**Low-profile lifting mobile robot**

**Who needs it**
- Integrators who automate central kitchens and small warehouses. They run fleets under their own software and service them on site.
- Staff now push loaded stands by hand. The robot drives under a stand, lifts it and carries it off.
- 300 robots a year.

**What it must do**
- Carry 500 kg, with the load's centre up to 70 mm off the robot's middle and 600 mm above the floor.
- Lift the stand's feet at least 15 mm clear, within 3 s.
- Turn under the load while the load keeps its heading, as the aisles are too narrow for it to swing. A quarter turn of a 1,200 x 800 mm load takes at most 3 s.
- Travel at 1.5 m/s laden on the level, and take ramps of up to 5 %.
- Run 8 h on a charge, moving a quarter of the time and laden for half of that. The sites have 48 V chargers.
- Stop within 10 mm of the codes on the floor and under the middle of each stand.

**What it must fit**
- Stands with four corner legs, 740 mm apart across and 1,100 mm lengthwise. Nothing between the legs hangs lower than 270 mm.
- It must turn on the spot between those legs.
- Own mass at most 200 kg, for the sites' goods lifts.

**Where it works**
- Indoors on dry, hard floors, at 5 to 40 °C, among people.
- ISO 3691-4. Detection of people in the main direction of travel to PL d.
- An emergency stop within reach from either end.

**Cost**
- Works cost at most 9,000 euros.
- Tooling at most 60,000 euros in all.

**Design reasoning**

**270 mm to get under, and a middle that must stay open**

The stand sets the height. I put the deck's top at 245 mm, which leaves 25 mm for floor and stand errors on the way in. The lift must close those 25 mm, raise the feet 15 mm and make up for the deck's own sag, up to 7 mm by my estimate. That is 47 mm, so the stroke is 50.

The codes under the stands lie at the middle, so a camera has to look up through the deck's centre. That rules out a central column or screw, and everything that lifts or turns must go round an opening.

To turn between the legs, the body's ends are arcs about the deck's axis, 489 mm in radius, with bumpers 10 mm proud. The swept circle is 998 mm. The two driven wheels share an axle line that crosses this axis. Steered drive units would also turn on the spot, but they need two more motors, and a steering bearing over a 180 mm wheel does not fit under a 197 mm roof.

I budget 150 kg for the robot, but the parts add up to about 169. I therefore calculate with 669 kg laden, or 6.56 kN.

**Six wheels on a floor that bends**

Two driven wheels and four castors on a rigid frame fail at the foot of a 5 % ramp. With the front castors 17 mm up and the rear ones still on the level, the driven wheels would hang about 9 mm off the floor. Sprung drive wheels are the usual cure. A laden stop at 1 m/s² takes 669 N, so at a friction of 0.3 the springs would have to press with 2.2 kN. The empty robot weighs only 1.66 kN, and such springs would lift it off its castors.

So I let the load make the grip. Each side has a rocker with the drive at one end and a castor at the other. The front castors share a beam that swings about the long axis, and the chassis stands on three pivots. Running forward with the load centred, the driven wheels bear 348/498 x 209/359 = 41 % of the weight. The ramp's foot asks 2.1 degrees of the rockers. Their stops allow 2.5, as the coating on them could use up a spare of only 0.1.

A start at 1 m/s² against 2 % rolling resistance takes 800 N, or 36 N m at each wheel. That is the rating of a 750 W right-angle gearmotor of 16:1, which peaks at 100. A steady climb takes 21 N m.

The rocker is a 20 mm S355 bar with welded pads. Every start and stop bends it at the rear edge of the drive pad, so the neck there is 42.5 mm deep. In the 15.9 mm bar of the links I estimate a stress range of 51 MPa at the weld, too near the fatigue limit of 54. In 20 mm it is 51 x 15.9/20 = 41 MPa. The added 4 mm are on the wheel's side, to clear the cable trays. The weld runs right round that edge, and its toe is ground smooth.

**Lifting 5.35 kN round the hole**

The load and about 45 kg of deck, ring and plate make 5.35 kN. A scissor with 300 mm arms has to start with its pins about 100 mm apart, and there it needs a push of 5.35/tan 19.5° = 15 kN. Instead I use two cross shafts with 60 mm arms that swing 24.6 degrees either side of level, so their leverage hardly changes. Four upright links carry the lift plate, and two side links tie the shafts together. One rod pulls the front shaft with about 5.8 kN.

A crank pulls the rod. Its dead centres lie 1 mm beyond each end of the stroke, so it can turn right round and there is no hard stop to run into. At its worst point the crank lifts 27.5 mm per radian. The 150:1 gearmotor's 230 N m then gives 230/0.0275 x 0.85 = 7.1 kN. Two guide posts take the thrust of stops and bends.

**Turning under the load**

A slewing ring with a 190 mm bore sits on the lift plate and leaves the middle free. A 21-tooth pinion drives its 126 outer teeth. A 1,200 x 800 load of 500 kg, 70 mm off centre, has an inertia of about 89 kg m². The drive's 150 N m brings it to 90 degrees a second in 0.9 s, so a quarter turn takes about 2 s.

The deck is 12.7 mm 6061-T6. If a stand bears only on its ends, with the load 70 mm off centre, one end carries 2.86 kN at 285 mm from the ring's screws. Counting only the 282 mm width of the screw circle, that is 107 MPa against a yield of 276. Fatigue at the countersunk screw holes is still to be worked out. The same plate in steel would weigh 44 kg instead of 15 and bring the robot to 198 kg, with nothing left for growth.

**What 300 a year and 60,000 euros allow**

The chassis is laser-cut S355 plate, welded, then drilled and reamed in a jig, so that welding distortion doesn't reach the bearings. A cast frame would need patterns and large machining fixtures. The covers are vacuum-formed ABS, since I expect injection moulds for two shells and two lids of this size to take more than the whole tooling budget. Vacuum forming wants draft, so the walls lean 3 degrees. The covers' holes have 0.75 mm of play round their sleeves and washers. From 20 to 40 °C the ABS grows 0.56 mm over the 310 mm between screws.

Short shafts and pins are turned from 42CrMo4 and ground. Brackets are bent sheet. Only small parts such as the hub cap and the tyre get closed moulds.

**People, power and cables**

A PL d laser scanner looks out through an open slot at the front, 150 mm above the floor. From 1.7 m/s the robot stops in about 1.6 m with 100 ms of response, or in 2 m with a load, as its laden stops are eased, well inside the 3 m field. A second one at the rear would allow fast reversing, but the robot can turn round instead, so I save its price. It reverses at 0.1 m/s at most. The bumper's response of 50 ms and the ramp take 5 mm each, within its 12.

Two twin-axis drivers serve the four motors. A safety controller reads the stop buttons, the bumpers and the scanner. A breaker behind a window in the right side isolates the battery with the covers shut.

Cables lie in trays on the chassis' outer faces. Those to the lift plate hang in a loop between two clamps, which takes up the stroke.

**Putting it together and getting back in**

The linkage goes into the open chassis first. Then come the lift plate on its posts, the ring, the drivers and other power units, the complete rockers and beam, the remaining electrics, the shells, the battery, the lids and the deck. A castor is changed from below, through its well in the base plate. The battery charges in place, but changing it means taking off the centre mat, deck, rear lid and strap. The integrators service on site, so they are still to be asked whether they can live with that.

**Against the brief**

- 500 kg: the lift has 7.1 kN for 5.35. To be tested at the rockers, where I estimate a stress range of 41 MPa at the weld against a fatigue limit of 54.
- Load off centre: I sized for 80 mm and 700 mm. I estimate at least 230 N on every wheel, and a stop that needs a friction of 0.37 at worst. To be tested. At the 0.3 I reckon with above, the wheels would slide in a stop at 1 m/s², so the drivers ease forward stops with a load to 0.3/0.37 = 0.8 m/s², which takes 2 m from 1.7 m/s.
- Feet 15 mm clear: to be tested. The stroke leaves 25 mm, less up to 7 of sag by estimate.
- Lift within 3 s: met, 2 s plus ramps. The crank turns 145 degrees for the stroke, which asks about 1,800 rpm of the motor, and the wheels' motors of the same power run at 2,880.
- Quarter turn within 3 s: met, about 2 s.
- Load keeps its heading: to be tested. The deck's drive turns it back while the wheels turn the robot.
- 1.5 m/s: met, 1.7.
- 5 % ramps: met for climbing, with 21 N m of 36 at each wheel and a friction of 0.21 with the load 80 mm forward. Wheel contact is to be tested, with 0.4 degree to spare at the rockers' stops. So is a laden stop downhill, which at 1 m/s² needs a friction of 0.4 or more. Downhill, gravity takes 0.5 of the 0.8 m/s², so the drivers hold the laden robot to 1 m/s, or 0.05 in reverse, and its stops to 0.3 m/s². That takes 1.8 m forward, and in reverse 2.5 + 4.2 = 6.7 of the bumper's 12 mm. An empty stop downhill at 1 m/s² needs 1.5/(9.81 x 0.41) = 0.37, so it must be eased to 0.7. From 0.1 m/s in reverse that would take 5 + 7.1 mm, just over the bumper's 12, so the empty robot must also be held to 0.05 when it reverses downhill. The drivers do neither yet.
- 8 h: to be tested. The pack's 960 Wh allow 120 W on average, and lamps, sensors and controllers take about 50. Rolling at 1.5 m/s adds 31 at the wheels. Losses, starts, lifts, brakes and driver logic are to be worked out, and if they pass the last 39, the pack must grow.
- 48 V chargers: met in voltage. The socket also needs a pilot contact in the charger's plug, to be checked on site.
- 10 mm at the codes: to be tested. One camera looks up and one down.
- Under the stand: met, 245 high of 270, 664 wide of 740, and 998 to turn between legs 1,326 apart corner to corner.
- 200 kg: about 169 by estimate, over my own budget. To be weighed.
- 5 to 40 °C: met for the covers' fit, with 0.56 mm of growth for 0.75 of play at each screw, to be tested for the electronics.
- ISO 3691-4 and PL d: to be assessed on the whole robot. The scanner is rated PL d.
- Emergency stops: one at the front left and one in the right rear corner, but only 85 mm above the floor. To be tested for reach under a carried stand. If that fails, a radio stop must be added.
- Own fleet software: the controller has Wi-Fi, but the interface is to be agreed with the integrators.
- Cost: not costed, neither the 9,000 euros a robot nor the 60,000 of tooling. Both need quotes before release. Cut and welded plate, formed covers and the single safety scanner serve it.

Other weak spots: at a rocker's stop the hub cap clears its arch by only about 1.7 mm. Formed shells will show whether the cap must be smaller. A finger needs 25 mm between the lids and the lowered deck so as not to be crushed. The lids therefore lie only 3 mm above the shells, as 5 mm would leave 23.8 at the crank's dead centre. Now 25.8 mm stay free there, to be measured on formed lids. The lids' screws are countersunk, in washers let into the lids, and keep 25.3 mm. The rear sensor is 39 mm high and ends just below the lids' top.

design.py (build123d, millimetres) builds the pieces and their assembly, and ends with product, the parts list, where each made piece names the folder of its shop programs. Its other words: bodies: what moves as one, the first standing still; joins: how the copies of a body hold; joints: a tree, each at 0 in the pose drawn; stops: copies that meet at the end of a range; loops: pins that close a linkage; couples: gears, screws, belts and cables; rolls: how it runs on the floor; cables: drawn only; order: each copy with the way it comes from, and how far; show: about six seconds of the product at work; along: threaded on before the wire is fixed; carries: the load of its use; yearly: how many are made in a year; spec: the ratings, loads, sizes and flows of such a product; drives: what moves each axis; tools: tool points with their payload. Part 1 of 4:

FILE: design.py
import functools
import math
from bisect import bisect
from collections import namedtuple

from build123d import *


# Stock
THIN, SHEET, PLATE, SLAB, BAR = 1.52, 3.04, 9.53, 12.7, 15.88
ROUND_BAR = 34.925

# Body
BODY_R, BODY_W, BODY_CORNER, DRAFT = 489, 322, 120, 3  # the ends are arcs about the deck's axis
SKIRT_Z, ROOF_Z, SKIN = 20, 197, 3
FLAT_R, FLAT_SHARE = 205, 0.42  # the roof is level out to this radius and this share of the rest
# Round the body from the rear (0) to the front (180): the lid's edge radius and height, the crease's
# height and radius, the slope of the flank above it, and the flank's fullness at its foot and top
SHOULDER = [
    (0, 470, 161, 149, 9, 55, 3, 4), (10, 470, 161, 149, 9, 55, 3, 4), (17, 468, 165, 150, 8, 50, 4, 5),
    (21, 461, 168, 152, 7, 36, 8, 7), (25, 438, 174, 153, 7, 14, 22, 12), (29, 405, 180, 154, 7, 8, 52, 16),
    (34, 370, 186, 156, 7, 7, 84, 22), (42, 325, 192, 159, 7, 8, 100, 30), (50, 290, 195, 167, 7, 13, 66, 36),
    (60, 260, 197, 177, 7, 22, 30, 38), (72, 243, 197, 184, 7, 27, 20, 40), (90, 244, 197, 186, 7, 29, 15, 38),
    (105, 268, 197, 184, 7, 31, 16, 28), (118, 307, 197, 181, 8, 34, 14, 20), (125, 352, 197, 179, 10, 42, 10, 13),
    (134, 416, 197, 176, 12, 54, 9, 11), (139, 440, 197, 175, 12, 56, 9, 11), (146, 456, 197, 175, 12, 56, 9, 11),
    (154, 463, 197, 176, 12, 64, 7, 10), (165, 468, 197, 178, 12, 74, 6, 8), (180, 469, 197, 179, 12, 76, 6, 8)]
LID_SKIN, LID_SPACER, LID_CROWN, LID_GAP = 2.5, 3, 28, 0.4  # the lids lie low, to leave a finger 25 under the lowered deck
LID_Z = ROOF_Z + LID_SPACER + LID_SKIN
COVER_SLEEVE, COVER_HOLE, COVER_WASHER = 8, 9.5, 0.5  # the play lets the covers grow with heat
WASHER_RIM, WASHER_SEAT, LID_HOLE = 18, 12, 13.5  # the cover washers are let into the lids, with the same play
SEAM, LID_SEAM, SEAM_STRIP = 12, 1, 34
ARCH_R, ARCH_THROAT, ARCH_FLARE = 79, 64, 14
BAND_Z, BAND_H, BAND_X, PANE = 120, 15, 152, 3
SLOT_Z, SLOT_H, SLOT_Y = 150, 22, 270  # the open scanner slot
SLOT_BACK, LINER = -396, 3  # its lining
WINDOW_H, LONG_WINDOW, SHORT_WINDOW = 14, 68, 50
WINDOWS = {-1: [(-186, 95, LONG_WINDOW), (-177, 68, SHORT_WINDOW)], 1: [(200, 95, LONG_WINDOW), (209, 68, SHORT_WINDOW)]}
BUMPER_X, BUMPER_Z, BUMPER_PROUD, CARRIER_H = 258, 57, 10, 40
NOTCH, PORT_CORNER = (BUMPER_X - 2, BUMPER_Z + 1), 7
WELL_GAP, CORNER_R = 4, 12  # the covers end too close to the lift's skirt for a finger
HATCH = {-1: (415, 143), 1: (433, 135)}  # service openings in the shells
FACE_Z, DEPTH_Z = 85, 78  # stop buttons and charging socket; depth camera
PORT, PORT_Z = {-1: (84, 18), 1: (84, 36)}, {-1: DEPTH_Z, 1: FACE_Z}  # for the depth camera and the charging socket
CUP, CUP_DEPTH = (72, 44), 13  # room for two fingers beside each stop button's head
RIB_Z, RIB_DEPTH, RIB_W, RIB_ANGLES, RIB_X = 64, 14, 6, (10, 21), 295  # ribs across the light band's slot

# Deck
DECK_L, DECK_W, DECK_CORNER, DECK_END, DECK_HOLE = 426, 304, 130, 365, 164
DECK_TOP, MAT, MAT_SEAM, MAT_STRIP = 245, 3, 157, 24
LABEL_X, LABEL_WINDOW, LABEL = 301, (98, 126), (88, 124)
DECK_Z = DECK_TOP - MAT - SLAB

# Chassis
CLEARANCE, BASE_INSET = 25, 11
BED = CLEARANCE + PLATE
WALL_Y, WALL_X, WALL_TOP = 150, (-303, 228), ROOF_Z - SKIN
WALL_MID = WALL_Y + PLATE / 2
FRONT_WALL, REAR_WALL = (-290, 147), (215, 160)  # middle and top
COVER_X = {-1: (-275, -110), 1: (110, 205)}
DUCT_X, DUCT_L, DUCT_W, DUCT_Z, DUCT_SCREW_Z, DUCT_PITCH, DUCT_SPACER = -61, 384, 30, 166, 180, 366, 10

# Running gear
WHEEL_R, WHEEL_W, WHEEL_Y, TREAD = 90, 40, 276, 8
CAP_D, BOSS_D = 142, 27
ROCKER_Y, PIVOT_X, PIVOT_Z, ROCK, BEAM_ROCK = 210, 150, 74, 2.5, 3  # the rockers follow the foot of a 5 % ramp
ROCKER_BAR = 20  # what it has over BAR is on the wheel's side, clear of the cable trays
TOES, TOE_L = (45, 65), 8  # how far a rocker's stops reach ahead of and behind its pivot
ROCKER_TOP, ROCKER_BACK, ROCKER_KNEE = 186, (20, 90), (76, 30)  # the neck behind the drive pad: its top, where that runs level, and its knee's place and radius
SEAT_L, SEAT_W, SEAT_CHEEK, SEAT_FLOOR, SEAT_CROWN, SLEEVE_L = 60, 80, 16, 9, 17, 44
GEARBOX, DRIVE_FLANGE, PILOT_D, PILOT_L = (104, 84, 88), 56, 40, 11
HUB_RECESS, HUB_WEB, HUB_CIRCLE = 132, 12, 30
REAR_CASTOR_X, BEAM_X, BEAM_Y = 335, -372, 112
CASTOR_H, CASTOR_R, TRAIL, CASTOR_WELL = 100, 37.5, 24, 73
PAD_Z = WHEEL_R + GEARBOX[2] / 2
CASTORS = [(REAR_CASTOR_X, -ROCKER_Y), (REAR_CASTOR_X, ROCKER_Y), (BEAM_X, -BEAM_Y), (BEAM_X, BEAM_Y)]

# Deck drive
MODULE, RING_TEETH, PINION_TEETH, BACKLASH = 2.5, 126, 21, 0.08
RING_H, RING_STEP, RING_BORE, RING_RACE, INNER_CIRCLE, OUTER_CIRCLE = 22, 2, 190, 252, 108, 141
PINION_AT, PINION_W, PINION_BORE, PINION_HUB, PINION_RECESS, PINION_BOSS = 202.5, 20, 22, 17, 32, (36, 12)
TABLE_TOP = DECK_Z - RING_H - RING_STEP
TABLE_Z = TABLE_TOP - SLAB
PINION_Z = TABLE_TOP + RING_STEP + 0.5
TABLE_R, TABLE_FLAT, TABLE_NOSE, TABLE_HOLE, DISC_D = 164, 78, (218, 118), 92, 180
LIFT_SKIRT_Z, LIFT_SKIRT_H, WALL_SLOT = 187, 78, (88.5, 25, 143)  # the slot's middle, width and floor

# Lift
STROKE, ARM, DOWN_ARM, SHAFT_Z, LUG_X, LINK = 50, 60, 55, 108, 110, 82
FORK_Y, FORK_GAP, EYE_R, HUB_R = 90.5, 17.5, 16, 28  # a fork takes a link that was rolled 1 too thick
# The crank can turn right round: its dead centres, 1 beyond each end of the stroke, bound the lift, and nothing is run against a stop
CRANK_X, CRANK_Z, CRANK, ROD, CRANK_D, CRANK_W, CRANK_CIRCLE, BIG_END = -208, 83, 23.5, 154.5, 84, 16, 27, 35
POST_Y, POST_L, POST_SINK, POST_PLAY, GUIDE_Z, GUIDE_R = 128, 126, 2, 0.15, (118, 170), 20
CLEVIS_L, CLEVIS_WEB, FORK_CORNER = 40, 10, 12
STUB_D, STUB_FLANGE, STUB_L, STUB_CIRCLE = 54, 5, 28, 19
PIN, PIVOT, PLAY, PRESS, CRANK_PRESS, DOWEL_D = 16, 20, 0.04, 0.03, 0.05, 10
DOWEL_SEAT = DOWEL_D - PRESS
BUSH_D, BUSH_L, BUSH_FLANGE, LINK_BUSH_D = 23, 16.5, 1.5, 18
PIN_HEAD, PIN_NECK, PIN_END, PIN_FLOAT = 3, 8, 2, 1.5  # the float takes up the welded and coated forks' width
CIRCLIPS = {16: (15.2, 1.1, 1), 20: (19, 1.3, 1.2), 22: (21, 1.3, 1.2)}  # DIN 471: groove diameter, groove width, ring thickness
FORK_W = FORK_GAP + 2 * PLATE
ROD_Y = FORK_Y + FORK_GAP + 2 * PLATE
SHAFT_L = 2 * (WALL_Y - BUSH_FLANGE - 0.5)
CRANK_Y = ROD_Y - 10 - CRANK_W
LIFT_FOOT, HOOD_X, HOOD_Y, HOOD_Z = 10.5, CRANK_X - 50.5, 123.5, 138

# Electrics
BATTERY_X, BATTERY, BATTERY_GRIP = 322, (174, 260, 122.5), (14, 95, (60, 56, 22))  # a grip's middle and size
DRIVER_AT, CONTACTOR_AT, CONVERTER_AT, SAFETY_AT, SPEAKER_AT = (-180, 277), (225, 272), (222, -283), (-345, -234), (-335, 255)
CONNECTORS_AT = [(-280, 50), (REAR_WALL[0], 98)]  # under the lids, in the shells' openings
BREAKER_X, BREAKER_Y, BREAKER_Z, BREAKER, BREAKER_BEZEL, BREAKER_WINDOW = 120, 306, 132, (38, 64, 63), (24, 36), (30, 42)  # behind a window in the right side
LINK_D, FEED_D, CLIP_Y, CLIP_Z, TRAY_CLIP = 12, 5, 85, (127, 140), (-271, -40)  # the drivers' link is clipped to the front wall, the converter's feed to the rear one
TRAY_X, TRAY, CONTROLLER_AT, IO_AT = -326, (130, 290), (-343, -68), (-343, 82)
IO_BOARD, LAMP_BOARD, LAMP_PITCH, LENS_HOLE, PCB, STANDOFF = (90, 110), 54, 44, 16, 1.6, 8
LAMP_D, LAMP_HOLE = 50, 42
SCANNER_X, SCANNER_W, SCANNER_H, SCANNER_BASE, SCANNER_D, SCAN_PLANE = -434, 80, 86, 38, 76, 56  # the size of the smallest PL d scanners
MAST_X, MAST_TOP, REAR_SCANNER_X, SOCKET_X, STRAP_X, BRIDGE_TOP, LIMIT_Y = -456, SLOT_Z - SCAN_PLANE, 400, 433.5, 420, 85, 52
CLAMP_X, CLAMP_Y, CLAMP, CABLE_POST = (-78, 140), 40, (12, 46, 10), (122, 132)  # the lift's leads hang between two clamps; the post's place and top
TRAY_TOP, STRAP_TOP = FRONT_WALL[1] + SHEET, REAR_WALL[1] + SHEET

X, Y, Z = Vector(1, 0, 0), Vector(0, 1, 0), Vector(0, 0, 1)
SIDES = (-1, 1)  # left and right, or front and rear
UP = (Align.CENTER, Align.CENTER, Align.MIN)
DOWN = (Align.CENTER, Align.CENTER, Align.MAX)


def polar(r, a, z=0):
    return Vector(r * math.cos(math.radians(a)), r * math.sin(math.radians(a)), z)


def heading(v):
    return math.degrees(math.atan2(v.Y, v.X))


def grid(dx, dy, x=0, y=0):
    return [(x + i * dx, y + k * dy) for i in (SIDES if dx else [0]) for k in (SIDES if dy else [0])]


def circle_of(r, count, start=0):
    return [(p.X, p.Y) for p in (polar(r, start + 360 * k / count) for k in range(count))]


def facing(at, way):
    """A place whose z axis points that way."""
    return Plane(Vector(at), z_dir=Vector(way)).location


def upright(point, y, thickness, angle=0):
    """The place of a plate that stands along the robot: its origin at point (x, z), its middle at y."""
    return Pos(point.X, y + thickness / 2, point.Y) * Rot(90, 0, 0) * Rot(0, 0, angle)


# The linkage with the deck down, as points (x, z)
SWING = math.degrees(math.asin(STROKE / 2 / ARM))
TIPS = [Vector(s * LUG_X, SHAFT_Z - STROKE / 2) for s in SIDES]
SHAFTS = [tip + polar(ARM, SWING) for tip in TIPS]
KNEES = [shaft + polar(DOWN_ARM, SWING - 90) for shaft in SHAFTS]
LUGS = [tip + Vector(0, LINK) for tip in TIPS]
CRANK_AXIS = Vector(CRANK_X, CRANK_Z)
REACH = KNEES[0] - CRANK_AXIS
CRANK_ANGLE = heading(REACH) + math.degrees(math.acos((CRANK**2 + REACH.length**2 - ROD**2) / (2 * CRANK * REACH.length)))
CRANK_PIN = CRANK_AXIS + polar(CRANK, CRANK_ANGLE)
PINION = polar(MODULE * (RING_TEETH + PINION_TEETH) / 2, PINION_AT)
CLEVIS_DROP = TABLE_Z - LUGS[0].Y

# ---------------------------------------------------------------- Drilled holes
# at: the mouth; way: out of the face; d and depth: as drilled; then thread, reamer and countersink
Drill = namedtuple("Drill", "at way d depth tap tap_depth ream sink", defaults=(0, 0, 0, 0))
PITCH = {3: 0.5, 4: 0.7, 5: 0.8, 6: 1, 8: 1.25, 10: 1.5, 12: 1}  # M12 is the fine thread of the proximity switches
CLEAR = {3: 3.4, 4: 4.5, 5: 5.5, 6: 6.6, 8: 9, 10: 11}  # ISO 273, medium


def tapped(points, z, d, depth, way=Z):
    return [Drill(Vector(*p, z), way, round(d - PITCH[d] + 0.001, 1), depth + 3 * PITCH[d], d, depth) for p in points]


def tapped_through(points, z, d, thickness):
    return tapped(points, z, d, thickness + 3 * PITCH[d])


def tapped_in(at, way, d, depth):
    return [h._replace(at=Vector(at)) for h in tapped([(0, 0)], 0, d, depth, way)]


def clear(points, z, d, thickness, way=Z, sunk=False):
    return [Drill(Vector(*p, z), way, CLEAR[d], thickness + 1, sink=round(2.24 * d, 2) * sunk) for p in points]


def reamed(points, z, d, depth, way=Z):
    return [Drill(Vector(*p, z), way, round(d) - (0.5 if d > 13 else 0.2), depth, ream=d, sink=round(d) + 1) for p in points]


@functools.cache
def hole_shape(d, depth, tap, tap_depth, ream, sink):
    mouth, length = (tap, tap_depth) if tap else (ream or d, depth)
    top = [(sink / 2, 0), (mouth / 2, (mouth - sink) / 2)] if sink else [(mouth / 2, 0)]
    step = [(mouth / 2, -length), (d / 2, -length)] if mouth > d else []
    return turned([(0, 0), *top, *step, (d / 2, -depth), (0, -depth - 0.3 * d)])


def drill(holes):
    """Cuts drilled, tapped, reamed and countersunk holes in the part that is being built."""
    add([facing(h.at, h.way) * hole_shape(*h[2:]) for h in holes], mode=Mode.SUBTRACT)


def threads(holes):
    return [{"male": False, "d": h.tap, "pitch": PITCH[h.tap], "from": list(h.at), "to": list(h.at - h.way * h.tap_depth)} for h in holes if h.tap]


def turned(profile):
    """A solid of revolution about z, from points (radius, z)."""
    return Solid.revolve(Face(Wire.make_polygon([(r, 0, z) for r, z in profile])), 360, Axis.Z)


def plate(outline, thickness, holes=()):
    with BuildPart() as part:
        extrude(outline, thickness, dir=Z)
        if holes:
            drill(holes)
    return part.part


def bracket(line, width, thickness, holes):
    """A bent strip: line is its middle in x and z, the inner radius is one thickness."""
    with BuildPart() as part:
        with BuildSketch(Plane.XZ):
            with BuildLine():
                FilletPolyline(*line, radius=1.5 * thickness)
            trace(line_width=thickness)
        extrude(amount=width / 2, both=True)
        drill(holes)
    return part.part


def oval(half_l, half_w, corner, end=None):
    """Straight sides, arched ends and round corners."""
    end = end or half_l
    turn = math.degrees(math.asin((half_w - corner) / (end - corner)))
    hub = Vector(half_l - end, 0) + polar(end - corner, turn)
    p = hub + polar(corner, turn)
    with BuildSketch(mode=Mode.PRIVATE) as shape:
        with BuildLine():
            ThreePointArc((p.X, -p.Y), (half_l, 0), p)
            for s in SIDES:
                RadiusArc((p.X, s * p.Y), (hub.X, s * half_w), -s * corner)
            mirror(about=Plane.YZ)
            for s in SIDES:
                Line((hub.X, s * half_w), (-hub.X, s * half_w))
        make_face()
    return shape.sketch


# The right half of the lift plate's edge, from the rear to the front
TABLE_EDGE = [Vector(*p) for p in ((TABLE_R, 0), (TABLE_R, TABLE_FLAT), (TABLE_FLAT, TABLE_R), (-TABLE_FLAT, TABLE_R),
                                   (TABLE_NOSE[1] - TABLE_R - TABLE_FLAT, TABLE_NOSE[1]), (-TABLE_NOSE[0], TABLE_NOSE[1]), (-TABLE_NOSE[0], 0))]


def table_edge(out):
    """That edge, set out so far."""
    normals = [(q - p).cross(Z).normalized() for p, q in zip(TABLE_EDGE, TABLE_EDGE[1:])]
    return [p + (m + n) * (out / (1 + m.dot(n))) for p, m, n in zip(TABLE_EDGE, normals[:1] + normals, normals + normals[-1:])]


def table_plan(out, corner):
    half = table_edge(out)[1:-1]
    with BuildSketch(mode=Mode.PRIVATE) as shape:
        Polygon(*half, *(Vector(p.X, -p.Y) for p in half[::-1]), align=None)
        fillet(shape.vertices(), corner)
    return shape.sketch


def lobes(*eyes):
    """The outline of a lever: circles (x, y, radius) from its hub outward, each tied to the hub by tangents."""
    (x0, y0, r0), *ends = eyes
    with BuildSketch(mode=Mode.PRIVATE) as shape:
        for x, y, r in eyes:
            with Locations((x, y)):
                Circle(r)
        for x, y, r in ends:
            way = Vector(x - x0, y - y0)
            spread = math.degrees(math.acos((r0 - r) / way.length))
            right, left = (polar(1, heading(way) + s * spread) for s in SIDES)
            Polygon(Vector(x0, y0) + right * r0, Vector(x, y) + right * r, Vector(x, y) + left * r, Vector(x0, y0) + left * r0, align=None)
    return shape.sketch


def gear_outline(teeth):
    """Involute teeth at 20 degrees; one tooth is centred on +x."""
    pitch = MODULE * teeth / 2
    base, root, tip = pitch * math.cos(math.radians(20)), pitch - 1.25 * MODULE, pitch + MODULE
    involute = lambda r: math.degrees(math.sqrt((r / base) ** 2 - 1) - math.acos(base / r))
    half = lambda r: 90 / teeth - math.degrees(BACKLASH / 2 / pitch) + involute(pitch) - involute(max(r, base))
    foot = max(base, root)
    radii = [foot + (tip - foot) * (k / 4) ** 1.5 for k in range(5)]
    edges = []
    for a in (360 * k / teeth for k in range(teeth)):
        for s in SIDES:
            edges.append(Edge.make_spline([polar(r, a + s * half(r)) for r in radii]))
            if root < foot:
                edges.append(Edge.make_line(polar(root, a + s * half(foot)), polar(foot, a + s * half(foot))))
        edges.append(Edge.make_three_point_arc(*(polar(tip, a + s * half(tip)) for s in (-1, 0, 1))))
        edges.append(Edge.make_three_point_arc(polar(root, a + half(foot)), polar(root, a + 180 / teeth), polar(root, a + 360 / teeth - half(foot))))
    return Face(Wire(edges))


# ---------------------------------------------------------------- The skin
CORNER_Y = BODY_W - BODY_CORNER
CORNER_X = math.sqrt((BODY_R - BODY_CORNER) ** 2 - CORNER_Y**2)
STRIP_FLAT = 4  # a flat between two rolled bends


def lean(z):
    """How far the drafted wall stands in from the skirt at that height."""
    return (z - SKIRT_Z) * math.tan(math.radians(DRAFT))


def plan(inset):
    return oval(BODY_R - inset, BODY_W - inset, BODY_CORNER - inset)


def wall_radius(a, inset):
    c, s = abs(polar(1, a).X), abs(polar(1, a).Y)
    if s * CORNER_X <= c * CORNER_Y:
        return BODY_R - inset
    if c * (BODY_W - inset) <= s * CORNER_X:
        return (BODY_W - inset) / s
    return CORNER_X * c + CORNER_Y * s + math.sqrt((BODY_CORNER - inset) ** 2 - (CORNER_X * s - CORNER_Y * c) ** 2)


@functools.cache
def shoulder(a):
    """The SHOULDER row at any angle, on curves that pass through the given rows and never overshoot them."""
    a, rows = abs((a + 180) % 360 - 180), SHOULDER
    rates = [[(v - u) / (q[0] - p[0]) for u, v in zip(p, q)] for p, q in zip(rows, rows[1:])]
    level = [0] * len(rows[0])
    slopes = [level, *([2 * p * q / (p + q) if p * q > 0 else 0 for p, q in zip(u, v)] for u, v in zip(rates, rates[1:])), level]
    k = min(bisect([r[0] for r in rows], a), len(rows) - 1) - 1
    h = rows[k + 1][0] - rows[k][0]
    t = (a - rows[k][0]) / h
    return [(1 + 2 * t) * (1 - t) ** 2 * u + t * (1 - t) ** 2 * h * p + t * t * (3 - 2 * t) * v + t * t * (t - 1) * h * q
            for u, v, p, q in zip(rows[k], rows[k + 1], slopes[k], slopes[k + 1])][1:]


def bezier(poles, t):
    return poles[0] if len(poles) == 1 else bezier([p + (q - p) * t for p, q in zip(poles, poles[1:])], t)


def roof(a):
    edge, edge_z = shoulder(a)[:2]
    level = FLAT_R + FLAT_SHARE * (edge - FLAT_R)
    return [Vector(edge, edge_z), Vector((edge + level) / 2, ROOF_Z), Vector(level, ROOF_Z)]


@functools.cache
def shell_curves(a):
    """The shell's section at that angle, as Bezier poles (radius, z): wall, crease, flank, sloping and level roof."""
    height, radius, slope, full_foot, full_top = shoulder(a)[2:]
    foot, corner = (Vector(wall_radius(a, lean(z)), z) for z in (SKIRT_Z - 10, height))
    up, out, top = (corner - foot).normalized(), polar(1, 180 - slope), roof(a)
    setback = radius * math.tan(math.radians(up.get_angle(out)) / 2) + 2
    start, end = corner - up * setback, corner + out * setback
    flank = [end, end + out * full_foot, top[0] + (top[0] - top[1]).normalized() * full_top, top[0]]
    return [[foot, start], [start, corner, end], flank, top, [top[2], Vector(110, ROOF_Z)]]


@functools.cache
def lid_curves(a):
    """The lid's section: trimming allowance, crowned rim, sloping and level top."""
    under, rise = roof(a), Vector(0, LID_Z - ROOF_Z)
    share = 1 / (1.3 + (under[0].X - under[2].X) / LID_CROWN)
    top = [bezier(under, share) + rise, bezier(under[1:], share) + rise, under[2] + rise]
    way = polar(1, heading(under[1] - under[0]) - 16)
    rim, width = under[0] + Vector(0, (LID_SKIN + LID_GAP) / abs(way.X) + 0.2), under[0].X - top[0].X
    crown = [rim - way * 2, rim + way * 0.35 * width, top[0] + (top[0] - top[1]).normalized() * 0.35 * width, top[0]]
    return [[rim - way * 10, crown[0]], crown, top, [top[2], Vector(110, LID_Z)]]


def skin_runs(curves, a, depth):
    """Points along that section, set in by depth square to the surface."""
    runs = []
    for k, poles in enumerate(curves(a)):
        steps, run = 3 * len(poles) - 5, []
        for t in (i / steps for i in range(steps + 1)):
            p, along = bezier(poles, t), bezier([v - u for u, v in zip(poles, poles[1:])], t).normalized()
            normal = Vector(along.Y, -along.X)
            twist = (bezier(curves(a + 0.1)[k], t) - bezier(curves(a - 0.1)[k], t)).dot(normal) / (math.radians(0.2) * p.X)
            run.append(p - normal * depth * math.hypot(1, twist))
        runs.append([runs[-1][-1], *run[1:]] if runs else run)
    return runs


def skin(curves, end, outer, inner=None, half_span=90):
    """One end of the body lofted through its sections: a wall between two depths, or solid under one."""
    sections = []
    for a in (90 - 90 * end - half_span + 2.5 * k for k in range(round(half_span / 1.25) + 1)):
        runs = skin_runs(curves, a, outer)
        first, last = runs[0][0], runs[-1][-1]
        back = [run[::-1] for run in skin_runs(curves, a, inner)[::-1]] if inner else []
        foot = Vector(last.X, first.Y)
        runs += [[last, back[0][0]], *back, [back[-1][-1], first]] if inner else [[last, foot], [foot, first]]
        edges = [Edge.make_line(*run) if len(run) == 2 else Edge.make_spline(run, parameters=list(range(len(run)))) for run in runs]
        sections.append(Plane((0, 0, 0), polar(1, a), polar(1, a - 90)) * Wire(edges))
    return Solid.make_loft(sections)


def on_wall(at, out):
    """The place of a fitting on the drafted wall: out is level, and z points out of the wall."""
    normal = out * math.cos(math.radians(DRAFT)) + Z * math.sin(math.radians(DRAFT))
    return Plane(at, Z.cross(out), normal).location


def on_right_side(x, z):
    return on_wall(Vector(x, BODY_W - lean(z), z), Y)


# The stop buttons lie across from each other, left of the scanner between two ribs and in the right rear corner
STOP_ARCS = {-1: (Vector(), BODY_R, 180 + sum(RIB_ANGLES) / 2), 1: (Vector(CORNER_X, CORNER_Y), BODY_CORNER, 60)}  # the wall's centre and radius, and the way out
LEVEL = Rot(DRAFT, 0, 0)
CUPS = {end: on_wall(centre + polar(radius - lean(FACE_Z), a, FACE_Z), polar(1, a)) * LEVEL for end, (centre, radius, a) in STOP_ARCS.items()}
# Fittings in the right side
SEATING = 0.03
PANEL_BACK = -SKIN - 2 * SEATING
START_AT, SERVICE_AT, POWER_AT, RELEASE_AT = (on_right_side(x, z) * Pos(0, 0, SEATING) for x, z in ((-95, 158), (-200, 158), (175, 150), (255, 146)))
PANEL_FITTINGS = {-1: [START_AT, SERVICE_AT], 1: [POWER_AT, RELEASE_AT]}
PANEL_HOLE, CUP_HOLE = 19.4, [v + 0.4 for v in CUP]


def cover_screws(end):
    return [(x, s * WALL_MID) for x in COVER_X[end] for s in SIDES]


def well():
    return table_plan(THIN + WELL_GAP, 7)


def hatch(end):
    length, half_width = HATCH[end]
    with BuildSketch(mode=Mode.PRIVATE) as shape:
        add(well())
        with Locations((end * length / 2, 0)):
            RectangleRounded(length, 2 * half_width, CORNER_R)
    return shape.sketch


def arch():
    """The wheel arch in x and z, flared where it meets the skirt's edge."""
    with BuildSketch(mode=Mode.PRIVATE) as shape:
        with Locations((0, WHEEL_R)):
            Circle(ARCH_R)
        Rectangle(2 * ARCH_THROAT, 2 * WHEEL_R)
        with Locations((0, SKIRT_Z - 20)):
            Rectangle(4 * ARCH_R, 40)
        fillet([v for v in shape.vertices() if abs(abs(v.X) - ARCH_THROAT) < 0.01 and abs(v.Y - SKIRT_Z) < 0.01], ARCH_FLARE)
    return shape.sketch


SLOT_X = CORNER_X + math.sqrt((BODY_CORNER - lean(SLOT_Z)) ** 2 - (SLOT_Y - CORNER_Y) ** 2)


def shell(end):
    with BuildPart() as part:
        add(skin(shell_curves, end, 0, SKIN))
        with BuildSketch(Plane.XZ):
            Rectangle(1200, 2 * SKIRT_Z)
            Rectangle(SEAM, 600)
            add(arch())
            with Locations((end * (NOTCH[0] + 300), 0)):
                Rectangle(600, 2 * NOTCH[1])
            with Locations((end * (BAND_X + 300), BAND_Z)):
                SlotOverall(600, BAND_H)
            for x, z, length in WINDOWS[end]:
                with Locations((x, z)):
                    SlotOverall(length, WINDOW_H)
        extrude(amount=400, both=True, mode=Mode.SUBTRACT)
        with BuildSketch(Plane.YZ.offset(end * 450)):
            with Locations((0, PORT_Z[end])):
                RectangleRounded(*PORT[end], PORT_CORNER)
        extrude(amount=end * 60, mode=Mode.SUBTRACT)
        if end < 0:
            with BuildSketch(Plane.YZ.offset(20 - SLOT_X)):
                with Locations((0, SLOT_Z)):
                    RectangleRounded(2 * SLOT_Y, SLOT_H, PORT_CORNER)
            extrude(amount=-150, mode=Mode.SUBTRACT)
        else:
            with BuildSketch(Plane.XZ.offset(-BREAKER_Y)):
                with Locations((BREAKER_X, BREAKER_Z)):
                    RectangleRounded(*BREAKER_WINDOW, PORT_CORNER)
            extrude(amount=-20, mode=Mode.SUBTRACT)
        with Locations([place * LEVEL for place in PANEL_FITTINGS[end]]):
            Cylinder(PANEL_HOLE / 2, 20, mode=Mode.SUBTRACT)
        with BuildSketch(Plane(CUPS[end])):
            SlotOverall(*CUP_HOLE)
        extrude(amount=14, both=True, mode=Mode.SUBTRACT)
        extrude(Pos(0, 0, 150) * hatch(end), 60, dir=Z, mode=Mode.SUBTRACT)
        with Locations([(*p, ROOF_Z) for p in cover_screws(end)]):
            Cylinder(COVER_HOLE / 2, 20, mode=Mode.SUBTRACT)
    return part.part


def make_front_shell():
    return shell(-1)


def make_rear_shell():
    return shell(1)


def lid_edge(end):
    return Edge.make_spline([polar(shoulder(a)[0], a) for a in (-5 - 90 * end + 2.5 * k for k in range(77))])


REAR_SCANNER_HOLE = 40


def lid(end):
    edge = lid_edge(end)
    with BuildPart() as part:
        add(skin(lid_curves, end, 0, LID_SKIN))
        add(Solid.extrude(Face(Wire([edge, Edge.make_line(edge @ 1, edge @ 0)])), Z * 300), mode=Mode.INTERSECT)
        with BuildSketch():
            Rectangle(LID_SEAM, 800)
            add(well())
            with Locations(cover_screws(end)):
                Circle(LID_HOLE / 2)
            if end > 0:
                with Locations((REAR_SCANNER_X, 0)):
                    Circle(REAR_SCANNER_HOLE / 2)
        extrude(amount=300, mode=Mode.SUBTRACT)
    return part.part


def make_front_lid():
    return lid(-1)


def make_rear_lid():
    return lid(1)


def make_seam_strip():
    """Lies behind the gap between the shells, from the arch over the shoulder."""
    faces = []
    for depth in (SKIN + 0.15, SKIN + 2.15):
        runs = skin_runs(shell_curves, 90, depth)[:3]
        first, last = runs[0][0], runs[-1][-1]
        runs += [[last, Vector(last.X, first.Y)], [Vector(last.X, first.Y), first]]
        faces.append(Face(Wire([Edge.make_line(*run) if len(run) == 2 else Edge.make_spline(run) for run in runs])))
    with BuildPart() as strip:
        with BuildSketch(Plane.YZ):
            add(faces[0])
            add(faces[1], mode=Mode.SUBTRACT)
            Rectangle(800, 2 * (WHEEL_R + ARCH_R), mode=Mode.SUBTRACT)
            Rectangle(2 * (last.X + 2), 800, mode=Mode.SUBTRACT)
        extrude(amount=SEAM_STRIP / 2, both=True)
    return strip.part


# Strips that run round an end of the body
STRIP_TURN = math.degrees(math.asin(CORNER_Y / math.hypot(BODY_R - BODY_CORNER, STRIP_FLAT)) - math.atan2(STRIP_FLAT, BODY_R - BODY_CORNER))
STRIP_HUB = polar(BODY_R - BODY_CORNER, STRIP_TURN) + polar(STRIP_FLAT, STRIP_TURN + 90)


def strip_path(inset, start):
    """From x = start on the left side round the rear to the right side, that far inside the skirt."""
    flip = lambda p: Vector(p.X, -p.Y)
    a, b = polar(BODY_R - inset, STRIP_TURN), STRIP_HUB + polar(BODY_CORNER - inset, STRIP_TURN)
    mid, c = (STRIP_HUB + polar(BODY_CORNER - inset, k) for k in (60, 90))
    d = Vector(start, c.Y)
    return Wire([Edge.make_line(flip(d), flip(c)), Edge.make_three_point_arc(flip(c), flip(mid), flip(b)), Edge.make_line(flip(b), flip(a)),
                 Edge.make_three_point_arc(flip(a), (BODY_R - inset, 0), a), Edge.make_line(a, b), Edge.make_three_point_arc(b, mid, c), Edge.make_line(c, d)])


def strip_plan(inset, thickness, start):
    outer, inner = strip_path(inset, start), strip_path(inset + thickness, start)
    return Face(Wire([*outer.edges(), *inner.edges(), *(Edge.make_line(outer @ t, inner @ t) for t in (0, 1))]))


BAND_INSET = lean(BAND_Z) - 0.2
BOND, SILL = 0.6, 0.1  # a pane's play in its painted slot, which the adhesive fills, and what of it lies under the pane
PANE_DROP, LAMP_BACK = BOND / 2 - SILL, BAND_INSET + PANE + 2


def make_light_band():
    with BuildPart() as band:
        extrude(strip_plan(BAND_INSET, PANE, BAND_X), BAND_H, both=True)
        with BuildSketch(Plane.XZ):
            with Locations((BAND_X + 300, 0)):
                SlotOverall(600 - BOND, BAND_H - BOND)
        extrude(amount=400, both=True, mode=Mode.INTERSECT)
    return band.part


SLOT_FLOOR, SLOT_CEILING, SLOT_HALF = SLOT_Z - SLOT_H / 2 - LINER, SLOT_Z + SLOT_H / 2, SLOT_Y - 3
SCANNER_GAP, SLOT_BREAK = 3, 20  # round the scanner's head, which stands between the halves of the slot's back


def inside(z):
    """The inset of what is bonded to the wall's inner face."""
    return lean(z) + SKIN + 0.08


def slot_plate(z):
    """Closes the scanner slot below or above, and stiffens the wall along it."""
    with BuildSketch() as shape:
        add(plan(inside(z + LINER)))
        with Locations((SLOT_BACK + LINER, 0)):
            Rectangle(2 * BODY_R, 2 * SLOT_HALF, align=(Align.MAX, Align.CENTER), mode=Mode.INTERSECT)
        with Locations((SCANNER_X, 0)):
            Circle(SCANNER_D / 2 + SCANNER_GAP, mode=Mode.SUBTRACT)
            Rectangle(SCANNER_D, 2 * SLOT_BREAK, align=(Align.MIN, Align.CENTER), mode=Mode.SUBTRACT)
    return plate(shape.sketch, LINER)


def make_slot_floor():
    return slot_plate(SLOT_FLOOR)


def make_slot_ceiling():
    return slot_plate(SLOT_CEILING)


def make_slot_back():
    return plate(Rectangle(SLOT_HALF - SLOT_BREAK, SLOT_H), LINER)


def make_shell_rib():
    """Ties the wall under the light band to that above, and is the band's seat; x is the inset."""
    low, high, seat = BAND_Z - BAND_H / 2 - 1, BAND_Z + BAND_H / 2 + 1, LAMP_BACK + 0.1
    back = inside(BAND_Z) + RIB_DEPTH
    with BuildSketch() as shape:
        Polygon((inside(RIB_Z), RIB_Z), (inside(RIB_Z) + RIB_W, RIB_Z), (back, low), (back, SLOT_FLOOR), (inside(SLOT_FLOOR), SLOT_FLOOR),
                (inside(high), high), (seat, high), (seat, low), (inside(low), low), align=None)
    return plate(shape.sketch, RIB_W)


def make_long_window():
    return plate(SlotOverall(LONG_WINDOW - BOND, WINDOW_H - BOND), PANE)


def make_short_window():
    return plate(SlotOverall(SHORT_WINDOW - BOND, WINDOW_H - BOND), PANE)


def make_band_lamp():
    return plate(Pos(0, 0, -5) * strip_plan(BAND_INSET + PANE + 0.02, 2, BAND_X + 6), 10)


def make_window_lamp():
    """Laps over its window, and so is the pane's seat."""
    return plate(Rectangle(44, 20), 2)


CARRIER_INSET, CARRIER_X, CARRIER_DROP = BASE_INSET - SHEET, BUMPER_X + 12, 3.5
# The carrier's screws, into the edge of the base plate at its rear end: place and way out
CARRIER_SCREWS = [(polar(BODY_R - BASE_INSET, a), polar(1, a)) for a in (-24, 0, 24)] + [(Vector(288, s * (BODY_W - BASE_INSET)), Y * s) for s in SIDES]
CARRIER_HOLES = [Drill(at + out * SHEET + Z * (CARRIER_DROP + PLATE / 2), out, CLEAR[6], SHEET + 1) for at, out in CARRIER_SCREWS]


def make_bumper_carrier():
    return plate(strip_plan(CARRIER_INSET, SHEET, CARRIER_X), CARRIER_H, CARRIER_HOLES)


def make_safety_edge():
    back, proud = 0.03, CARRIER_INSET + BUMPER_PROUD
    with BuildPart() as edge:
        with BuildSketch(Plane((BUMPER_X, CARRIER_INSET - BODY_W, 0), -Y, -X)) as section:
            Polygon((back, SKIRT_Z), (proud, SKIRT_Z), (proud, 44), (proud - 6, 47), (proud - 6, BUMPER_Z), (back, BUMPER_Z), align=None)
            fillet(section.vertices().group_by(Axis.X)[-1], 8)
            fillet(section.vertices().group_by(Axis.Y)[-1].sort_by(Axis.X)[-1], 4)
            with Locations((0, CLEARANCE + PLATE / 2)):
                Rectangle(7, 11, mode=Mode.SUBTRACT)  # channel for the carrier's screw heads
        sweep(path=strip_path(CARRIER_INSET, BUMPER_X))
        for s in SIDES:  # the ends taper into the sides
            with Locations(Pos(BUMPER_X, s * (BODY_W - 1)) * Rot(0, 0, s * 13) * Pos(20, s * 20)):
                Box(90, 40, 200, mode=Mode.SUBTRACT)
    return edge.part


CUP_LIP, CUP_WALL, STOP_HOLE = 1.5, 2, 16.2  # IEC 60947-5-1 panel hole
BACKING_W, BACKING_SLOT, BACKING_GAP = 56, 24, 0.5


def revolved(profile):
    with BuildPart() as part:
        with BuildSketch(Plane.XZ):
            Polygon(*profile, align=None)
        revolve(axis=Axis.Z)
    return part.part


def make_stop_cup():
    """Oblong, as the wall between bumper and light band is too low for a round one."""
    with BuildPart() as cup:
        with BuildSketch(Plane.XY.offset(-CUP_DEPTH - CUP_WALL)):
            SlotOverall(*CUP)
            Circle(STOP_HOLE / 2, mode=Mode.SUBTRACT)
        extrude(amount=CUP_WALL + CUP_DEPTH + CUP_LIP)
        with BuildSketch(Plane.XY.offset(-CUP_DEPTH)):
            SlotOverall(*(v - 2 * CUP_WALL for v in CUP))
        extrude(amount=CUP_DEPTH + CUP_LIP, mode=Mode.SUBTRACT)
    return cup.part


def make_stop_backing():
    """A fork on the base plate behind each cup: a kick on the button goes into the chassis."""
    with BuildSketch() as shape:
        with Locations((0, BED - FACE_Z)):
            Rectangle(BACKING_W, FACE_Z - BED + CUP[1] / 2 - 4, align=(Align.CENTER, Align.MIN))
        fillet(shape.vertices().group_by(Axis.Y)[-1], 8)
        with Locations((0, CUP[1] / 2)):
            RectangleRounded(BACKING_SLOT, CUP[1] + BACKING_SLOT + 4, 8, mode=Mode.SUBTRACT)
    return plate(shape.sketch, PLATE)


def make_cover_sleeve():
    """The cover screws tighten on this, not on the plastic; a rubber ring round it presses shell and lid apart."""
    return ring(CLEAR[5], COVER_SLEEVE, LID_Z - LID_SKIN - WALL_TOP)


def make_cover_washer():
    """Stands on the sleeve in the lid's hole, and takes the countersunk head; z = 0 is the lid's top."""
    bore, head = CLEAR[5] / 2, 1.12 * 5
    return revolved([(bore, -LID_SKIN), (WASHER_SEAT / 2, -LID_SKIN), (WASHER_SEAT / 2, 0), (WASHER_RIM / 2, 0), (WASHER_RIM / 2, COVER_WASHER),
                     (head, COVER_WASHER), (bore, COVER_WASHER + bore - head)])


# ---------------------------------------------------------------- Deck
RING_DOWELS, DECK_DOWELS = grid(INNER_CIRCLE, 0), grid(0, OUTER_CIRCLE)
RING_SCREWS, DECK_SCREWS = circle_of(INNER_CIRCLE, 8, 22.5), circle_of(OUTER_CIRCLE, 8, 22.5)
DECK_HOLES = clear(DECK_SCREWS, SLAB, 8, SLAB, sunk=True) + reamed(DECK_DOWELS[:1], SLAB, DOWEL_D, SLAB + 3)


def dowel_slot(dowels):
    """The second dowel of a pair only clocks the plate: its slot points at the first."""
    return Pos(*dowels[1]) * SlotOverall(DOWEL_D + 6, DOWEL_D + 0.1, rotation=heading(Vector(*dowels[1])))


def deck_outline():
    with BuildSketch() as shape:
        add(oval(DECK_L, DECK_W, DECK_CORNER, DECK_END))
        Circle(DECK_HOLE / 2, mode=Mode.SUBTRACT)
    return shape.sketch


def make_deck():
    return plate(deck_outline() - dowel_slot(DECK_DOWELS), SLAB, DECK_HOLES)


def make_centre_mat():
    with BuildSketch() as shape:
        add(deck_outline())
        Rectangle(3 * DECK_L, 2 * MAT_SEAM, mode=Mode.INTERSECT)
        with Locations((LABEL_X, 0)):
            RectangleRounded(*LABEL_WINDOW, 2, mode=Mode.SUBTRACT)
    return plate(shape.sketch, MAT)


def make_corner_mat():
    with BuildSketch() as shape:
        add(deck_outline())
        with Locations((MAT_STRIP / 2, MAT_SEAM)):
            Rectangle(DECK_L, DECK_W, align=Align.MIN, mode=Mode.INTERSECT)
    return plate(shape.sketch, MAT)


def make_mat_strip():
    return plate(Rectangle(MAT_STRIP, DECK_W - MAT_SEAM), MAT)


def make_name_plate():
    return plate(RectangleRounded(*LABEL, 2), THIN)


# ---------------------------------------------------------------- Chassis
SEATS = [Pos(PIVOT_X, -ROCKER_Y, PIVOT_Z) * Rot(0, 0, 180), Pos(PIVOT_X, ROCKER_Y, PIVOT_Z), Pos(BEAM_X, 0, PIVOT_Z) * Rot(0, 0, -90)]
SEAT_SCREWS, SEAT_DOWELS = (grid(x, (SEAT_W - SEAT_CHEEK) / 2) for x in (18, 0))
SEAT_POINTS, SEAT_DOWEL_POINTS = ([(p.X, p.Y) for seat in SEATS for p in ((seat * Pos(*q)).position for q in points)] for points in (SEAT_SCREWS, SEAT_DOWELS))
LIFT_FEET = [(s * 57, y) for s in SIDES for y in (-26, -52, -78)]
LIFT_POINTS = [(CRANK_X + x, CRANK_Y + y) for x, y in LIFT_FEET]
DRIVER_EARS, CONTACTOR_EARS, CONVERTER_EARS, SAFETY_EARS, SPEAKER_EARS = grid(77, 11), grid(33, 0), grid(39, 16), grid(30, 0), grid(21, 21)
CONNECTOR_EARS, BREAKER_FEET = grid(0, 34), grid(14, 0, BREAKER_X, BREAKER_Y - 18)
MAST_FEET, BRIDGE_FEET, SOCKET_FEET, CABLE_POST_FEET = grid(0, 18, MAST_X + 22), grid(18, 58), grid(0, 35, SOCKET_X + 18), grid(0, 14, CABLE_POST[0] - 18, CLAMP_Y)
LIMIT_FEET, HOOD_FEET = grid(24, 0, SHAFTS[1].X, LIMIT_Y - 22), grid(0, 14, HOOD_X - 15.5, HOOD_Y)
BATTERY_DOWELS = grid(0, 110, BATTERY_X)


def around(centre, points):
    return [(centre[0] + x, centre[1] + y) for x, y in points]


DRIVER_POINTS = [p for s in SIDES for p in around((DRIVER_AT[0], s * DRIVER_AT[1]), DRIVER_EARS)]
UNIT_POINTS = DRIVER_POINTS + around(CONTACTOR_AT, CONTACTOR_EARS) + around(CONVERTER_AT, CONVERTER_EARS) + around(SAFETY_AT, SAFETY_EARS)
BASE_HOLES = (clear(SEAT_POINTS, 0, 8, PLATE, -Z, sunk=True) + tapped_through(LIFT_POINTS, PLATE, 10, PLATE)
              + tapped_through(UNIT_POINTS + MAST_FEET + BRIDGE_FEET + SOCKET_FEET + LIMIT_FEET + HOOD_FEET + CABLE_POST_FEET + BREAKER_FEET, PLATE, 5, PLATE)
              + tapped_through(around(SPEAKER_AT, SPEAKER_EARS), PLATE, 4, PLATE) + reamed(BATTERY_DOWELS + SEAT_DOWEL_POINTS, PLATE, DOWEL_SEAT, PLATE + 3)
              + [h for s in SIDES for at, out in CARRIER_SCREWS for h in tapped_in(at * s + Z * PLATE / 2, out * s, 5, 11)])


def base_outline():
    with BuildSketch() as shape:
        add(plan(BASE_INSET))
        with Locations(CASTORS):
            Circle(CASTOR_WELL, mode=Mode.SUBTRACT)
        with Locations(grid(0, WHEEL_Y + 27)):
            RectangleRounded(2 * WHEEL_R - 12, 100, 10, mode=Mode.SUBTRACT)
        with Locations(grid(0, ROCKER_Y, -220)):
            RectangleRounded(124, 84, 10, mode=Mode.SUBTRACT)  # the motors dip here as the rockers swing
        Circle(36, mode=Mode.SUBTRACT)  # the floor camera looks through here
        with Locations((BATTERY_X, 0)):
            RectangleRounded(144, 180, 20, mode=Mode.SUBTRACT)  # closed by the battery
        with Locations((CRANK_X, -65)):
            RectangleRounded(84, 130, 20, mode=Mode.SUBTRACT)  # air for the lift motor
        with Locations(around(SPEAKER_AT, [(0, 0)] + circle_of(19, 5, 18))):
            Circle(4.8, mode=Mode.SUBTRACT)
    return shape.sketch


def make_base_plate():
    return plate(base_outline(), PLATE, BASE_HOLES)


STUB_SCREWS = circle_of(STUB_CIRCLE, 4, 45)
DUCT_SCREWS = [s * DUCT_PITCH / 2 for s in SIDES]
WALL_HOLES = (reamed([(p.X, p.Y) for p in SHAFTS], PLATE, PIVOT, PLATE + 3)
              + tapped_through([q for p in SHAFTS for q in around((p.X, p.Y), STUB_SCREWS)] + [(DUCT_X + x, DUCT_SCREW_Z) for x in DUCT_SCREWS], PLATE, 5, PLATE)
              + [h for end in SIDES for x in COVER_X[end] for h in tapped_in((x, WALL_TOP, PLATE / 2), Y, 5, 12)])


CABLE_WINDOWS = [((-198, 142), (140, 40, 16)), ((SHAFTS[1].X, 164), (52, 34, 12))]  # middle; length, height, corner; set high, well away from the openings in the base


def wall_outline():
    with BuildSketch() as shape:
        with Locations((WALL_X[0], BED)):
            Rectangle(WALL_X[1] - WALL_X[0], WALL_TOP - BED, align=Align.MIN)
        fillet(shape.vertices().group_by(Axis.Y)[-1], 10)
        x, width, floor = WALL_SLOT
        with Locations((0, WALL_TOP)):
            Rectangle(2 * x, 14, mode=Mode.SUBTRACT)  # under the lift plate
        with Locations(grid(x, 0, 0, WALL_TOP)):
            RectangleRounded(width, 2 * (WALL_TOP - floor), 8, mode=Mode.SUBTRACT)  # the lift's skirt crosses the wall here
        for middle, size in CABLE_WINDOWS:
            with Locations(middle):
                RectangleRounded(*size, mode=Mode.SUBTRACT)
        with Locations((70, 85)):
            RectangleRounded(90, 60, 20, mode=Mode.SUBTRACT)
        with Locations(KNEES[0]):
            Circle(13, mode=Mode.SUBTRACT)  # the rod's pin goes in here
    return shape.sketch


def make_side_wall():
    return plate(wall_outline(), PLATE, WALL_HOLES)


def cross_wall_outline(top):
    with BuildSketch() as shape:
        with Locations((0, (BED + top) / 2)):
            Rectangle(2 * WALL_Y, top - BED)
            with Locations(grid(70, 0)):
                RectangleRounded(110, top - BED - 56, 20, mode=Mode.SUBTRACT)
    return shape.sketch


TRAY_SCREWS, STRAP_SCREWS = (-100, 0, 100), (-42, 42)
CLIP_W, CLIP_T, CLIP_EAR, CLIP_HOLE, CLIP_LEGS = 10, 1.2, 8, 4.4, 2.6  # a P-clip's band; from the cable's side to the screw; its hole; both legs


def clip_screws(d, z):
    return grid(CLIP_Y, 0, 0, z + d / 2 + CLIP_EAR)


FRONT_WALL_HOLES = ([h for y in TRAY_SCREWS for h in tapped_in((y, FRONT_WALL[1], PLATE / 2), Y, 5, 11)]
                    + tapped_through(clip_screws(LINK_D, CLIP_Z[0]), PLATE, 4, PLATE))
REAR_WALL_HOLES = ([h for y in (*STRAP_SCREWS, *(y for _, y in around(CONNECTORS_AT[1], CONNECTOR_EARS))) for h in tapped_in((y, REAR_WALL[1], PLATE / 2), Y, 5, 11)]
                   + tapped_through(clip_screws(FEED_D, CLIP_Z[1]), PLATE, 4, PLATE))


def make_front_wall():
    return plate(cross_wall_outline(FRONT_WALL[1]), PLATE, FRONT_WALL_HOLES)


def make_rear_wall():
    return plate(cross_wall_outline(REAR_WALL[1]), PLATE, REAR_WALL_HOLES)


# ---------------------------------------------------------------- Rockers, beam and wheels
SEAT_FOOT = BED - PIVOT_Z
SEAT_BORE = [Drill(Y * SEAT_W / 2, Y, PIVOT - 0.5, SEAT_W + 3, ream=PIVOT, sink=PIVOT + 1)]
SEAT_HOLES, SEAT_DOWEL_HOLES = tapped(SEAT_SCREWS, SEAT_FOOT, 8, 18, -Z), reamed(SEAT_DOWELS, SEAT_FOOT, DOWEL_D, 13, -Z)


def fork_block(outline, width, gap, floor, way, holes):
    """A block along y with a slot across its middle, open from floor toward way (1: up)."""
    with BuildPart() as block:
        extrude(Plane.XZ * outline, width / 2, both=True)
        with Locations((0, 0, floor)):
            Box(200, gap, 100, align=UP if way > 0 else DOWN, mode=Mode.SUBTRACT)
        drill(holes)
    return block.part


def seat_outline():
    with BuildSketch() as shape:
        with Locations((0, (SEAT_FOOT + SEAT_CROWN) / 2)):
            Rectangle(SEAT_L, SEAT_CROWN - SEAT_FOOT)
        fillet(shape.vertices().group_by(Axis.Y)[-1], FORK_CORNER)
    return shape.sketch


def make_pivot_seat():
    return fork_block(seat_outline(), SEAT_W, SEAT_W - 2 * SEAT_CHEEK, SEAT_FOOT + SEAT_FLOOR, 1, SEAT_BORE + SEAT_HOLES + SEAT_DOWEL_HOLES)


LAND, LAND_GAP = SEAT_L / 2 - 2, 3  # the beam's land meets the floor of its seat at the end of the swing; a rocker's stays clear of it
SEAT_FLOOR_Z = BED + SEAT_FLOOR
WELD_BORE = ROUND_BAR + 0.275


def bar_outline(points, pivot):
    """points: (x, z, corner radius)."""
    with BuildSketch() as shape:
        Polygon(*[p[:2] for p in points], align=None)
        for x, z, radius in points:
            if radius:
                fillet(shape.vertices().sort_by_distance((x, z, 0))[0], radius)
        with Locations((pivot, PIVOT_Z)):
            Circle(WELD_BORE / 2, mode=Mode.SUBTRACT)
    return shape.sketch


def stop_z(reach, floor, swing):
    """The height of a point that lies so far beside the pivot, and meets that floor at the end of the swing."""
    return PIVOT_Z + (floor - PIVOT_Z + reach * math.sin(math.radians(swing))) / math.cos(math.radians(swing))


def make_rocker_bar():
    """Its two toes come down flat on the base plate at the ends of the swing."""
    drive, castor, tail, land = PAD_Z + PLATE, CASTOR_H + PLATE, REAR_CASTOR_X + 33, SEAT_FLOOR_Z + LAND_GAP
    front, rear = ([(PIVOT_X + s * reach, stop_z(reach, BED, ROCK), 0) for reach in (toe, toe - TOE_L)] + [(PIVOT_X + s * (toe - TOE_L - 3), land, 3)] for s, toe in zip(SIDES, TOES))
    under = [(-42, drive, 0), (ROCKER_KNEE[0], drive, ROCKER_KNEE[1]), (front[0][0], PIVOT_Z, 40), *front, *rear[::-1], (REAR_CASTOR_X - 49, castor, 0), (tail, castor, 0)]
    over = [(tail, 122, 5), (REAR_CASTOR_X - 55, 138, 40), (PIVOT_X + 35, 102, 60), (ROCKER_BACK[1], ROCKER_TOP, 40), (ROCKER_BACK[0], ROCKER_TOP, 20), (-42, 158, 5)]
    return plate(bar_outline(under + over, PIVOT_X), ROCKER_BAR)


def make_castor_beam():
    castor = CASTOR_H + PLATE
    half = [(LAND, stop_z(LAND, SEAT_FLOOR_Z, BEAM_ROCK), 0), (64, castor, 6), (146, castor, 0), (146, 122, 5), (60, 136, 30)]
    return plate(bar_outline(half + [(-y, z, r) for y, z, r in half[::-1]], 0), BAR)


DRIVE_SCREWS, DRIVE_DOWELS, CASTOR_SCREWS = grid(36, 28), grid(0, 28), grid(35, 35)
DRIVE_PAD_HOLES = reamed(DRIVE_DOWELS, 0, DOWEL_SEAT, PLATE + 3, -Z)
CASTOR_PLATE, CASTOR_PAD_HOLES = (90, 90, 8), tapped_through(CASTOR_SCREWS, PLATE, 8, PLATE)

def make_drive_pad():
    with BuildSketch() as shape:
        RectangleRounded(100, GEARBOX[1], 8)
        with Locations(DRIVE_SCREWS):
            Circle(CLEAR[10] / 2, mode=Mode.SUBTRACT)
    return plate(shape.sketch, PLATE, DRIVE_PAD_HOLES)


def make_castor_pad():
    """Tapped, so that a castor is changed from below, through its well."""
    return plate(RectangleRounded(*CASTOR_PLATE[:2], 8), PLATE, CASTOR_PAD_HOLES)


def round_bar(length, holes):
    with BuildPart() as part:
        Cylinder(ROUND_BAR / 2, length)
        chamfer(part.edges().filter_by(GeomType.CIRCLE), 0.5)
        drill(holes)
    return part.part


SLEEVE_HOLES = [h for s in SIDES for h in reamed([(0, 0)], s * SLEEVE_L / 2, BUSH_D, SLEEVE_L / 2 + 3, Z * s)]


def make_pivot_sleeve():
    return round_bar(SLEEVE_L, SLEEVE_HOLES)


def pin_profile(d, grip):
    """A headed pin with a DIN 471 groove; the head bears at z = 0, and the neck under it is pressed into the fork."""
    r, neck, head, (groove, slot, _) = (d - PLAY) / 2, (d + PRESS) / 2, d / 2 + 3, CIRCLIPS[d]
    clip = -grip - PIN_FLOAT
    end = clip - slot - PIN_END
    return [(0, end), (r - 0.5, end), (r, end + 0.5), (r, clip - slot), (groove / 2, clip - slot), (groove / 2, clip), (r, clip), (r, -PIN_NECK),
            (neck, -PIN_NECK), (neck, 0), (head, 0), (head, PIN_HEAD - 0.5), (head - 0.5, PIN_HEAD), (0, PIN_HEAD)]


def make_pivot_pin():
    return revolved(pin_profile(PIVOT, SEAT_W))


HUB_D = 2 * (WHEEL_R - TREAD)
HUB_SEAT = ROCKER_Y + DRIVE_FLANGE - WHEEL_Y
WHEEL_SCREWS = circle_of(HUB_CIRCLE, 8, 22.5)
HUB_HOLES = clear(WHEEL_SCREWS, HUB_SEAT + HUB_WEB, 5, HUB_WEB) + tapped_through(grid(HUB_CIRCLE, 0), HUB_SEAT + HUB_WEB, 6, HUB_WEB)  # M6: jacking screws
HUB_BORE, HUB_FILLET = PILOT_D + 0.04, 3
